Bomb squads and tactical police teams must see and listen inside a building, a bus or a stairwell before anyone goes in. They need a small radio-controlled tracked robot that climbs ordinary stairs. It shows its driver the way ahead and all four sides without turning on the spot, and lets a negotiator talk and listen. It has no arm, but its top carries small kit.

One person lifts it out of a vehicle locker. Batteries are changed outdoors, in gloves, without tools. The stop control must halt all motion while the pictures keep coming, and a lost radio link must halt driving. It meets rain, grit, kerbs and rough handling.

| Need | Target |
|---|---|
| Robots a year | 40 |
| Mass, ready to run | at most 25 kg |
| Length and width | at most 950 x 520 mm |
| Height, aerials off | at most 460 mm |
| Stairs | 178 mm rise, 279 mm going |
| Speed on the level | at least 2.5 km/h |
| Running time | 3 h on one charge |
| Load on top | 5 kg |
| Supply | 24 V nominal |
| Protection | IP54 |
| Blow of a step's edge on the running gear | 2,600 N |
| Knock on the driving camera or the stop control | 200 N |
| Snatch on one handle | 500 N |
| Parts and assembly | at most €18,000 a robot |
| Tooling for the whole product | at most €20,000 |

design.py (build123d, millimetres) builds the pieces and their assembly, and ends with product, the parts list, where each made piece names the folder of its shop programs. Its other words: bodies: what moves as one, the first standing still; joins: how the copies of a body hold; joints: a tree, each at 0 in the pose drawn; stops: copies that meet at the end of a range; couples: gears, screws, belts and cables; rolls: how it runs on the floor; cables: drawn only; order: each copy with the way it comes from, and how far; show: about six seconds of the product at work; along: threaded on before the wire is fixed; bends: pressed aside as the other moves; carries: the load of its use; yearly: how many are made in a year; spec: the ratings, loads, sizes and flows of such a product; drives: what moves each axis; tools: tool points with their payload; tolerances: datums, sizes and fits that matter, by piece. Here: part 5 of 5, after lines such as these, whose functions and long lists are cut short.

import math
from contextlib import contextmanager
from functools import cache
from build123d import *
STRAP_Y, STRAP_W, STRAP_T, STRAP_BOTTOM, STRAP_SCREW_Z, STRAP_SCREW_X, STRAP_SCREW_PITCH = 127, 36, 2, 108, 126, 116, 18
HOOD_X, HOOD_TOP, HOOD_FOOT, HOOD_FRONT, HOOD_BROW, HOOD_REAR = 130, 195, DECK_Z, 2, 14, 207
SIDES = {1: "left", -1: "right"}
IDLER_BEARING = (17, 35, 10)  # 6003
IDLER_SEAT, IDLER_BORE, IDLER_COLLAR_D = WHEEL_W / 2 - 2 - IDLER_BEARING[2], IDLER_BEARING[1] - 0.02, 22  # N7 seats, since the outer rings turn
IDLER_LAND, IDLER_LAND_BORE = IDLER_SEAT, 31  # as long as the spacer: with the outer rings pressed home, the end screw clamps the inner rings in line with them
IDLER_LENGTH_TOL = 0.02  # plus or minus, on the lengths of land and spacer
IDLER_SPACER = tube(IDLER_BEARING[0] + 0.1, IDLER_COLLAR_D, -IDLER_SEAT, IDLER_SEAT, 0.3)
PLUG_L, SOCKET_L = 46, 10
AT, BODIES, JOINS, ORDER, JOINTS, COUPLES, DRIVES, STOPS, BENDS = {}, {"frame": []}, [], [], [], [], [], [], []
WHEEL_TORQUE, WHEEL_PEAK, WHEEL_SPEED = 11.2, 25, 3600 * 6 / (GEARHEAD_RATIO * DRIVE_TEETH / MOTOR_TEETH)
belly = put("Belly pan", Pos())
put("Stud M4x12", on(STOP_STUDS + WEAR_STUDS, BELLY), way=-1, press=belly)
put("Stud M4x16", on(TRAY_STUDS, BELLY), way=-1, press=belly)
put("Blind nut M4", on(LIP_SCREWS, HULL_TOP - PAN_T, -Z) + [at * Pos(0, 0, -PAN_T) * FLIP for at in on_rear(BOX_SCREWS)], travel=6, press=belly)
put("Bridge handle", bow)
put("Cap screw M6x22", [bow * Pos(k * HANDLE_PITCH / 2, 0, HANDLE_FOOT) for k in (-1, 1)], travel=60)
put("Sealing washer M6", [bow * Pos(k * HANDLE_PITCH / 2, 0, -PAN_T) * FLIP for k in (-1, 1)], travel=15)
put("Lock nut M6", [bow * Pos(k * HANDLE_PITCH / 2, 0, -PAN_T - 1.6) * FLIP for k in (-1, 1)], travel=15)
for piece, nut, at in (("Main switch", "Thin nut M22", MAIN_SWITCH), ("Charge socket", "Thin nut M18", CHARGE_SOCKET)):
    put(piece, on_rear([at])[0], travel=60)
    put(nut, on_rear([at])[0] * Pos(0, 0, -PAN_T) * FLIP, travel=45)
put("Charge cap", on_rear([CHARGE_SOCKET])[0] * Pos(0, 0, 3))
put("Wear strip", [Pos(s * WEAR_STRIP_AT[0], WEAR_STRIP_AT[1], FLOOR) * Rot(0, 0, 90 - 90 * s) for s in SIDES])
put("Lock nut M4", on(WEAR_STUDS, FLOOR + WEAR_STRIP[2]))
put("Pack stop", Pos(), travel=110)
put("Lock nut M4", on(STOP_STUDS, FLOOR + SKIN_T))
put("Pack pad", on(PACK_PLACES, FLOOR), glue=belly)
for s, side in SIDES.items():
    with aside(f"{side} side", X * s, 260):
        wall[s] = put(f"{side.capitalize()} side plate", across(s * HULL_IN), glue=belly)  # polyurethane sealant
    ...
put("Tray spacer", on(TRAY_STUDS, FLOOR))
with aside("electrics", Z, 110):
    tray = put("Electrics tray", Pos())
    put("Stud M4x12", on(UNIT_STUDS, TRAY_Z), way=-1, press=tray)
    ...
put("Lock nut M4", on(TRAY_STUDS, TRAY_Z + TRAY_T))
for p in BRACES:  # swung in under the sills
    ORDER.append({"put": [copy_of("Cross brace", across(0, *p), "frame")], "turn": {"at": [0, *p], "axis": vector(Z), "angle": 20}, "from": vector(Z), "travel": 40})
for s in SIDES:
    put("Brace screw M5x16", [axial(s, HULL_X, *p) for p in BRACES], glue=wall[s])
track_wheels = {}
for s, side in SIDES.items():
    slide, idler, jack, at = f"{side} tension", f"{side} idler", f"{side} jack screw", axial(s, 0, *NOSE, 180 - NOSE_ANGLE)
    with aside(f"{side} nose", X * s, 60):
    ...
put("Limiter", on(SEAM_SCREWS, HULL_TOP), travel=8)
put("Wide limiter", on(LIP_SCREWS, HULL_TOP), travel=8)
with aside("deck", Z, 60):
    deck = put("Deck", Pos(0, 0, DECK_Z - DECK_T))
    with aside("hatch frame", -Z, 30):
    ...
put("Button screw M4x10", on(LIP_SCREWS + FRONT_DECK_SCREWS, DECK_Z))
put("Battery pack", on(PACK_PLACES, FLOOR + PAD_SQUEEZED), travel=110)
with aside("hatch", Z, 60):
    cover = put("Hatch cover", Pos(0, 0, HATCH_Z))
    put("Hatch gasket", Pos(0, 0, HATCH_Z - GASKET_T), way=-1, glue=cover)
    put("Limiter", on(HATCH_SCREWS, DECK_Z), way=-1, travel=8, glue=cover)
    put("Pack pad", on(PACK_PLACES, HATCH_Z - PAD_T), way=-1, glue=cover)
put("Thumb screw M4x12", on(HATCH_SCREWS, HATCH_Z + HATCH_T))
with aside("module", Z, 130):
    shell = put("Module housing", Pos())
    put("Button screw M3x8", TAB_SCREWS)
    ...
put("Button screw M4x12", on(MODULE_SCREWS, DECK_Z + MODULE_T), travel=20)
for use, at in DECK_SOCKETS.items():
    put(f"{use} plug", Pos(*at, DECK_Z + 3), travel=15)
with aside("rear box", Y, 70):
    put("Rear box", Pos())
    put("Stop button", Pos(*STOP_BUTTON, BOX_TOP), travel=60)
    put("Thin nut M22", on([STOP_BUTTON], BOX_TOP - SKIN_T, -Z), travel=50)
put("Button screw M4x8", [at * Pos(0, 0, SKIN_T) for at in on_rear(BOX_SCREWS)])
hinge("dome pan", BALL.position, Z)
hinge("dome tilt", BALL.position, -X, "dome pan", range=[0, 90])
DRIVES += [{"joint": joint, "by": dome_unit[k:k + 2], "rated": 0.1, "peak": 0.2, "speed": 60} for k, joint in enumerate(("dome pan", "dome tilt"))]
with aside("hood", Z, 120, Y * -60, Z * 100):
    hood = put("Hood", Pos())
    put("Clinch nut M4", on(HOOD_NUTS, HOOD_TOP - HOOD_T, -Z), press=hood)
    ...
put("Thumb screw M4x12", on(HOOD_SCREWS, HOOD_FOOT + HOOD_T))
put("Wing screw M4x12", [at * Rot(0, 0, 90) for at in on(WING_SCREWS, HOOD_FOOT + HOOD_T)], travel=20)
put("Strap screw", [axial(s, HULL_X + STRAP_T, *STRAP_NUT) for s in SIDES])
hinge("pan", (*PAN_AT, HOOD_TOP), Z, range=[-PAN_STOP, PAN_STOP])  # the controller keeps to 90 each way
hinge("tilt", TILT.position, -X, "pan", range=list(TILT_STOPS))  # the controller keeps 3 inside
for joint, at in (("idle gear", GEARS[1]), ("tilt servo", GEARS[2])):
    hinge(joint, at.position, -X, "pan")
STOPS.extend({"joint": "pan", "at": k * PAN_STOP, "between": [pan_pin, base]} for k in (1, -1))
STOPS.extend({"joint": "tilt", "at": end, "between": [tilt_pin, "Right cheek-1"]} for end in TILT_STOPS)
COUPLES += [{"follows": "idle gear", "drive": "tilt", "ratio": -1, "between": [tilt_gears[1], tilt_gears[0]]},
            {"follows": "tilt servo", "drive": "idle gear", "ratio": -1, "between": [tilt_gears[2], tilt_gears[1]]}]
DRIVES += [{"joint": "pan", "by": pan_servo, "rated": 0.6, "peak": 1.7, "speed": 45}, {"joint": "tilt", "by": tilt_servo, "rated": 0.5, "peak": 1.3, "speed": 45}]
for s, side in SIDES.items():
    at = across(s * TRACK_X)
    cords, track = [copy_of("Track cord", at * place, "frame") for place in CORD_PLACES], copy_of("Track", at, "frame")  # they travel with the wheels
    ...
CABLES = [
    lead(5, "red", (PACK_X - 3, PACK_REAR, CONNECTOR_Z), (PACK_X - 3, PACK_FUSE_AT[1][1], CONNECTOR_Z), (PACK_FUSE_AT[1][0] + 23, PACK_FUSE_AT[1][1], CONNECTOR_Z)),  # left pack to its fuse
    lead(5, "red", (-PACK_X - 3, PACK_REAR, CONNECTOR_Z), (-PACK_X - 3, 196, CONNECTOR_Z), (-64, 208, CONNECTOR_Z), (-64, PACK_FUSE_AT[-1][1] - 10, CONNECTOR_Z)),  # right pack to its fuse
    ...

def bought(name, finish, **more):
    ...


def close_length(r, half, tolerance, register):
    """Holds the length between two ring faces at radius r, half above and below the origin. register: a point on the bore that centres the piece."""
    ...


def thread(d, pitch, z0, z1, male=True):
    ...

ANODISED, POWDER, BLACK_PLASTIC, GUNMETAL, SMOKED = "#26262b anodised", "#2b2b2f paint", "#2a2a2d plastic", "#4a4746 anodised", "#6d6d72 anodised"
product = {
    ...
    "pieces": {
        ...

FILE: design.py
        "Video socket": bought("bulkhead video socket 75 ohm", "chrome", material="brass C360", threads=[thread(12, 1.5, 0, -9)]),
        "Radio socket": bought("sealed M12 power bulkhead socket, 4 pins, L coded, 16 A a contact", "chrome", material="brass C360", grams=15, threads=[thread(12, 1, 0, -12), thread(12, 1, 3 + SOCKET_L, 3)]),
        "Radio plug": bought("sealed M12 power plug, 4 pins, L coded, 16 A a contact, for one 5 mm cable", BLACK_PLASTIC, material="PA6", grams=12, threads=[thread(12, 1, 0, SOCKET_L + 1, False)]),
        "Stop socket": bought("sealed M12 bulkhead socket, 4 pins, T coded, 12 A a contact", "chrome", material="brass C360", grams=15, threads=[thread(12, 1, 0, -12), thread(12, 1, 3 + SOCKET_L, 3)]),
        "Stop plug": bought("sealed M12 plug, 4 pins, T coded, 12 A a contact, for one 4 mm cable", BLACK_PLASTIC, material="PA6", grams=12, threads=[thread(12, 1, 0, SOCKET_L + 1, False)]),
        "Servo socket": bought("sealed M12 bulkhead socket, 4 pins, A coded, 4 A a contact", "chrome", material="brass C360", grams=15, threads=[thread(12, 1, 0, -12), thread(12, 1, 3 + SOCKET_L, 3)]),
        "Servo plug": bought("sealed M12 plug, 4 pins, A coded, 4 A a contact, for one 4 mm cable", BLACK_PLASTIC, material="PA6", grams=12, threads=[thread(12, 1, 0, SOCKET_L + 1, False)]),
        "Cable gland M16": bought("cable gland M16 x 1.5", BLACK_PLASTIC, material="PA6", threads=[thread(16, 1.5, 0, -8)]),
        "Cable gland M12": bought("cable gland M12 x 1.5", BLACK_PLASTIC, material="PA6", threads=[thread(12, 1.5, 0, -8)]),
        "Whip antenna": bought("whip antenna 50 ohm with bulkhead base", BLACK_PLASTIC, material="PVC", grams=35, threads=[thread(10, 0.75, 0, -9)]),
        "Stub antenna": bought("stub antenna 2.4 GHz 50 ohm with bulkhead base", BLACK_PLASTIC, material="PVC", grams=18, threads=[thread(10, 0.75, 0, -9)]),
    },
    "tolerances": {
        "Idler": close_length(IDLER_LAND_BORE / 2 + 1, IDLER_LAND, IDLER_LENGTH_TOL, [IDLER_BORE / 2, 0, IDLER_SEAT + IDLER_BEARING[2] / 2]),
        "Idler spacer": close_length(IDLER_COLLAR_D / 2 - 1, IDLER_SEAT, IDLER_LENGTH_TOL, [IDLER_SPACER[0][0] / 2, 0, 0]),
    },
    "bodies": BODIES,
    "joins": JOINS,
    "joints": JOINTS,
    "stops": STOPS,
    "couples": COUPLES,
    "bends": BENDS,
    "drives": DRIVES,
    "rolls": {"along": [0, -1, 0], "wheels": [[f"{side} drive", track_wheels[s][f"{side} drive"]] for s, side in SIDES.items()]},
    "tools": [{"on": "Hood-1", "at": [70, STRAP_Y - 40, HOOD_TOP], "payload_kg": 5}],
    "carries": [{"on": ["Hood-1"], "newtons": 50}],
    "cables": CABLES,
    "order": ORDER,
    "show": [
        {"move": {"roll": 350, "dome pan": 120, "dome tilt": 20}, "seconds": 2},
        {"move": {"pan": 60, "tilt": -25, "dome pan": 240}, "seconds": 1.5},
        {"move": {"pan": -60, "tilt": 50, "dome tilt": 70}, "seconds": 2},
        {"move": {"roll": 0, "pan": 0, "tilt": 0, "dome pan": 360, "dome tilt": 0}, "seconds": 2},
    ],
    "spec": {
        "grams": 25000,
        "volts": 24,
        "run_hours": 3,
        "ip": 54,
        "loads": [
            {"on": "Idler-1", "newtons": 2600, "way": [0, 1, 0]},  # one idler meets a step at full speed: 0.85 m/s against 370 N/mm
            {"on": "Inner wheel half-2", "newtons": 2600, "way": [0, -1, 0]},  # so does a rear wheel, in reverse
            {"on": "Roller pin-1", "newtons": 2600, "way": [0, 0, 1]},  # the front rollers drop about 100 onto a step's edge
            {"on": "Camera barrel-1", "newtons": 200, "way": [0, 1, 0]},
            {"on": "Stop button-1", "newtons": 200, "way": [0, 0, -1]},
            {"on": "Bridge handle-1", "newtons": 500, "way": [0, -1, 0]},  # it is snatched up by one handle
            {"on": "Bridge handle-2", "newtons": 500, "way": [1, 0, 0]},
            {"joint": "left drive", "newton_metres": WHEEL_PEAK},
        ],
    },
}
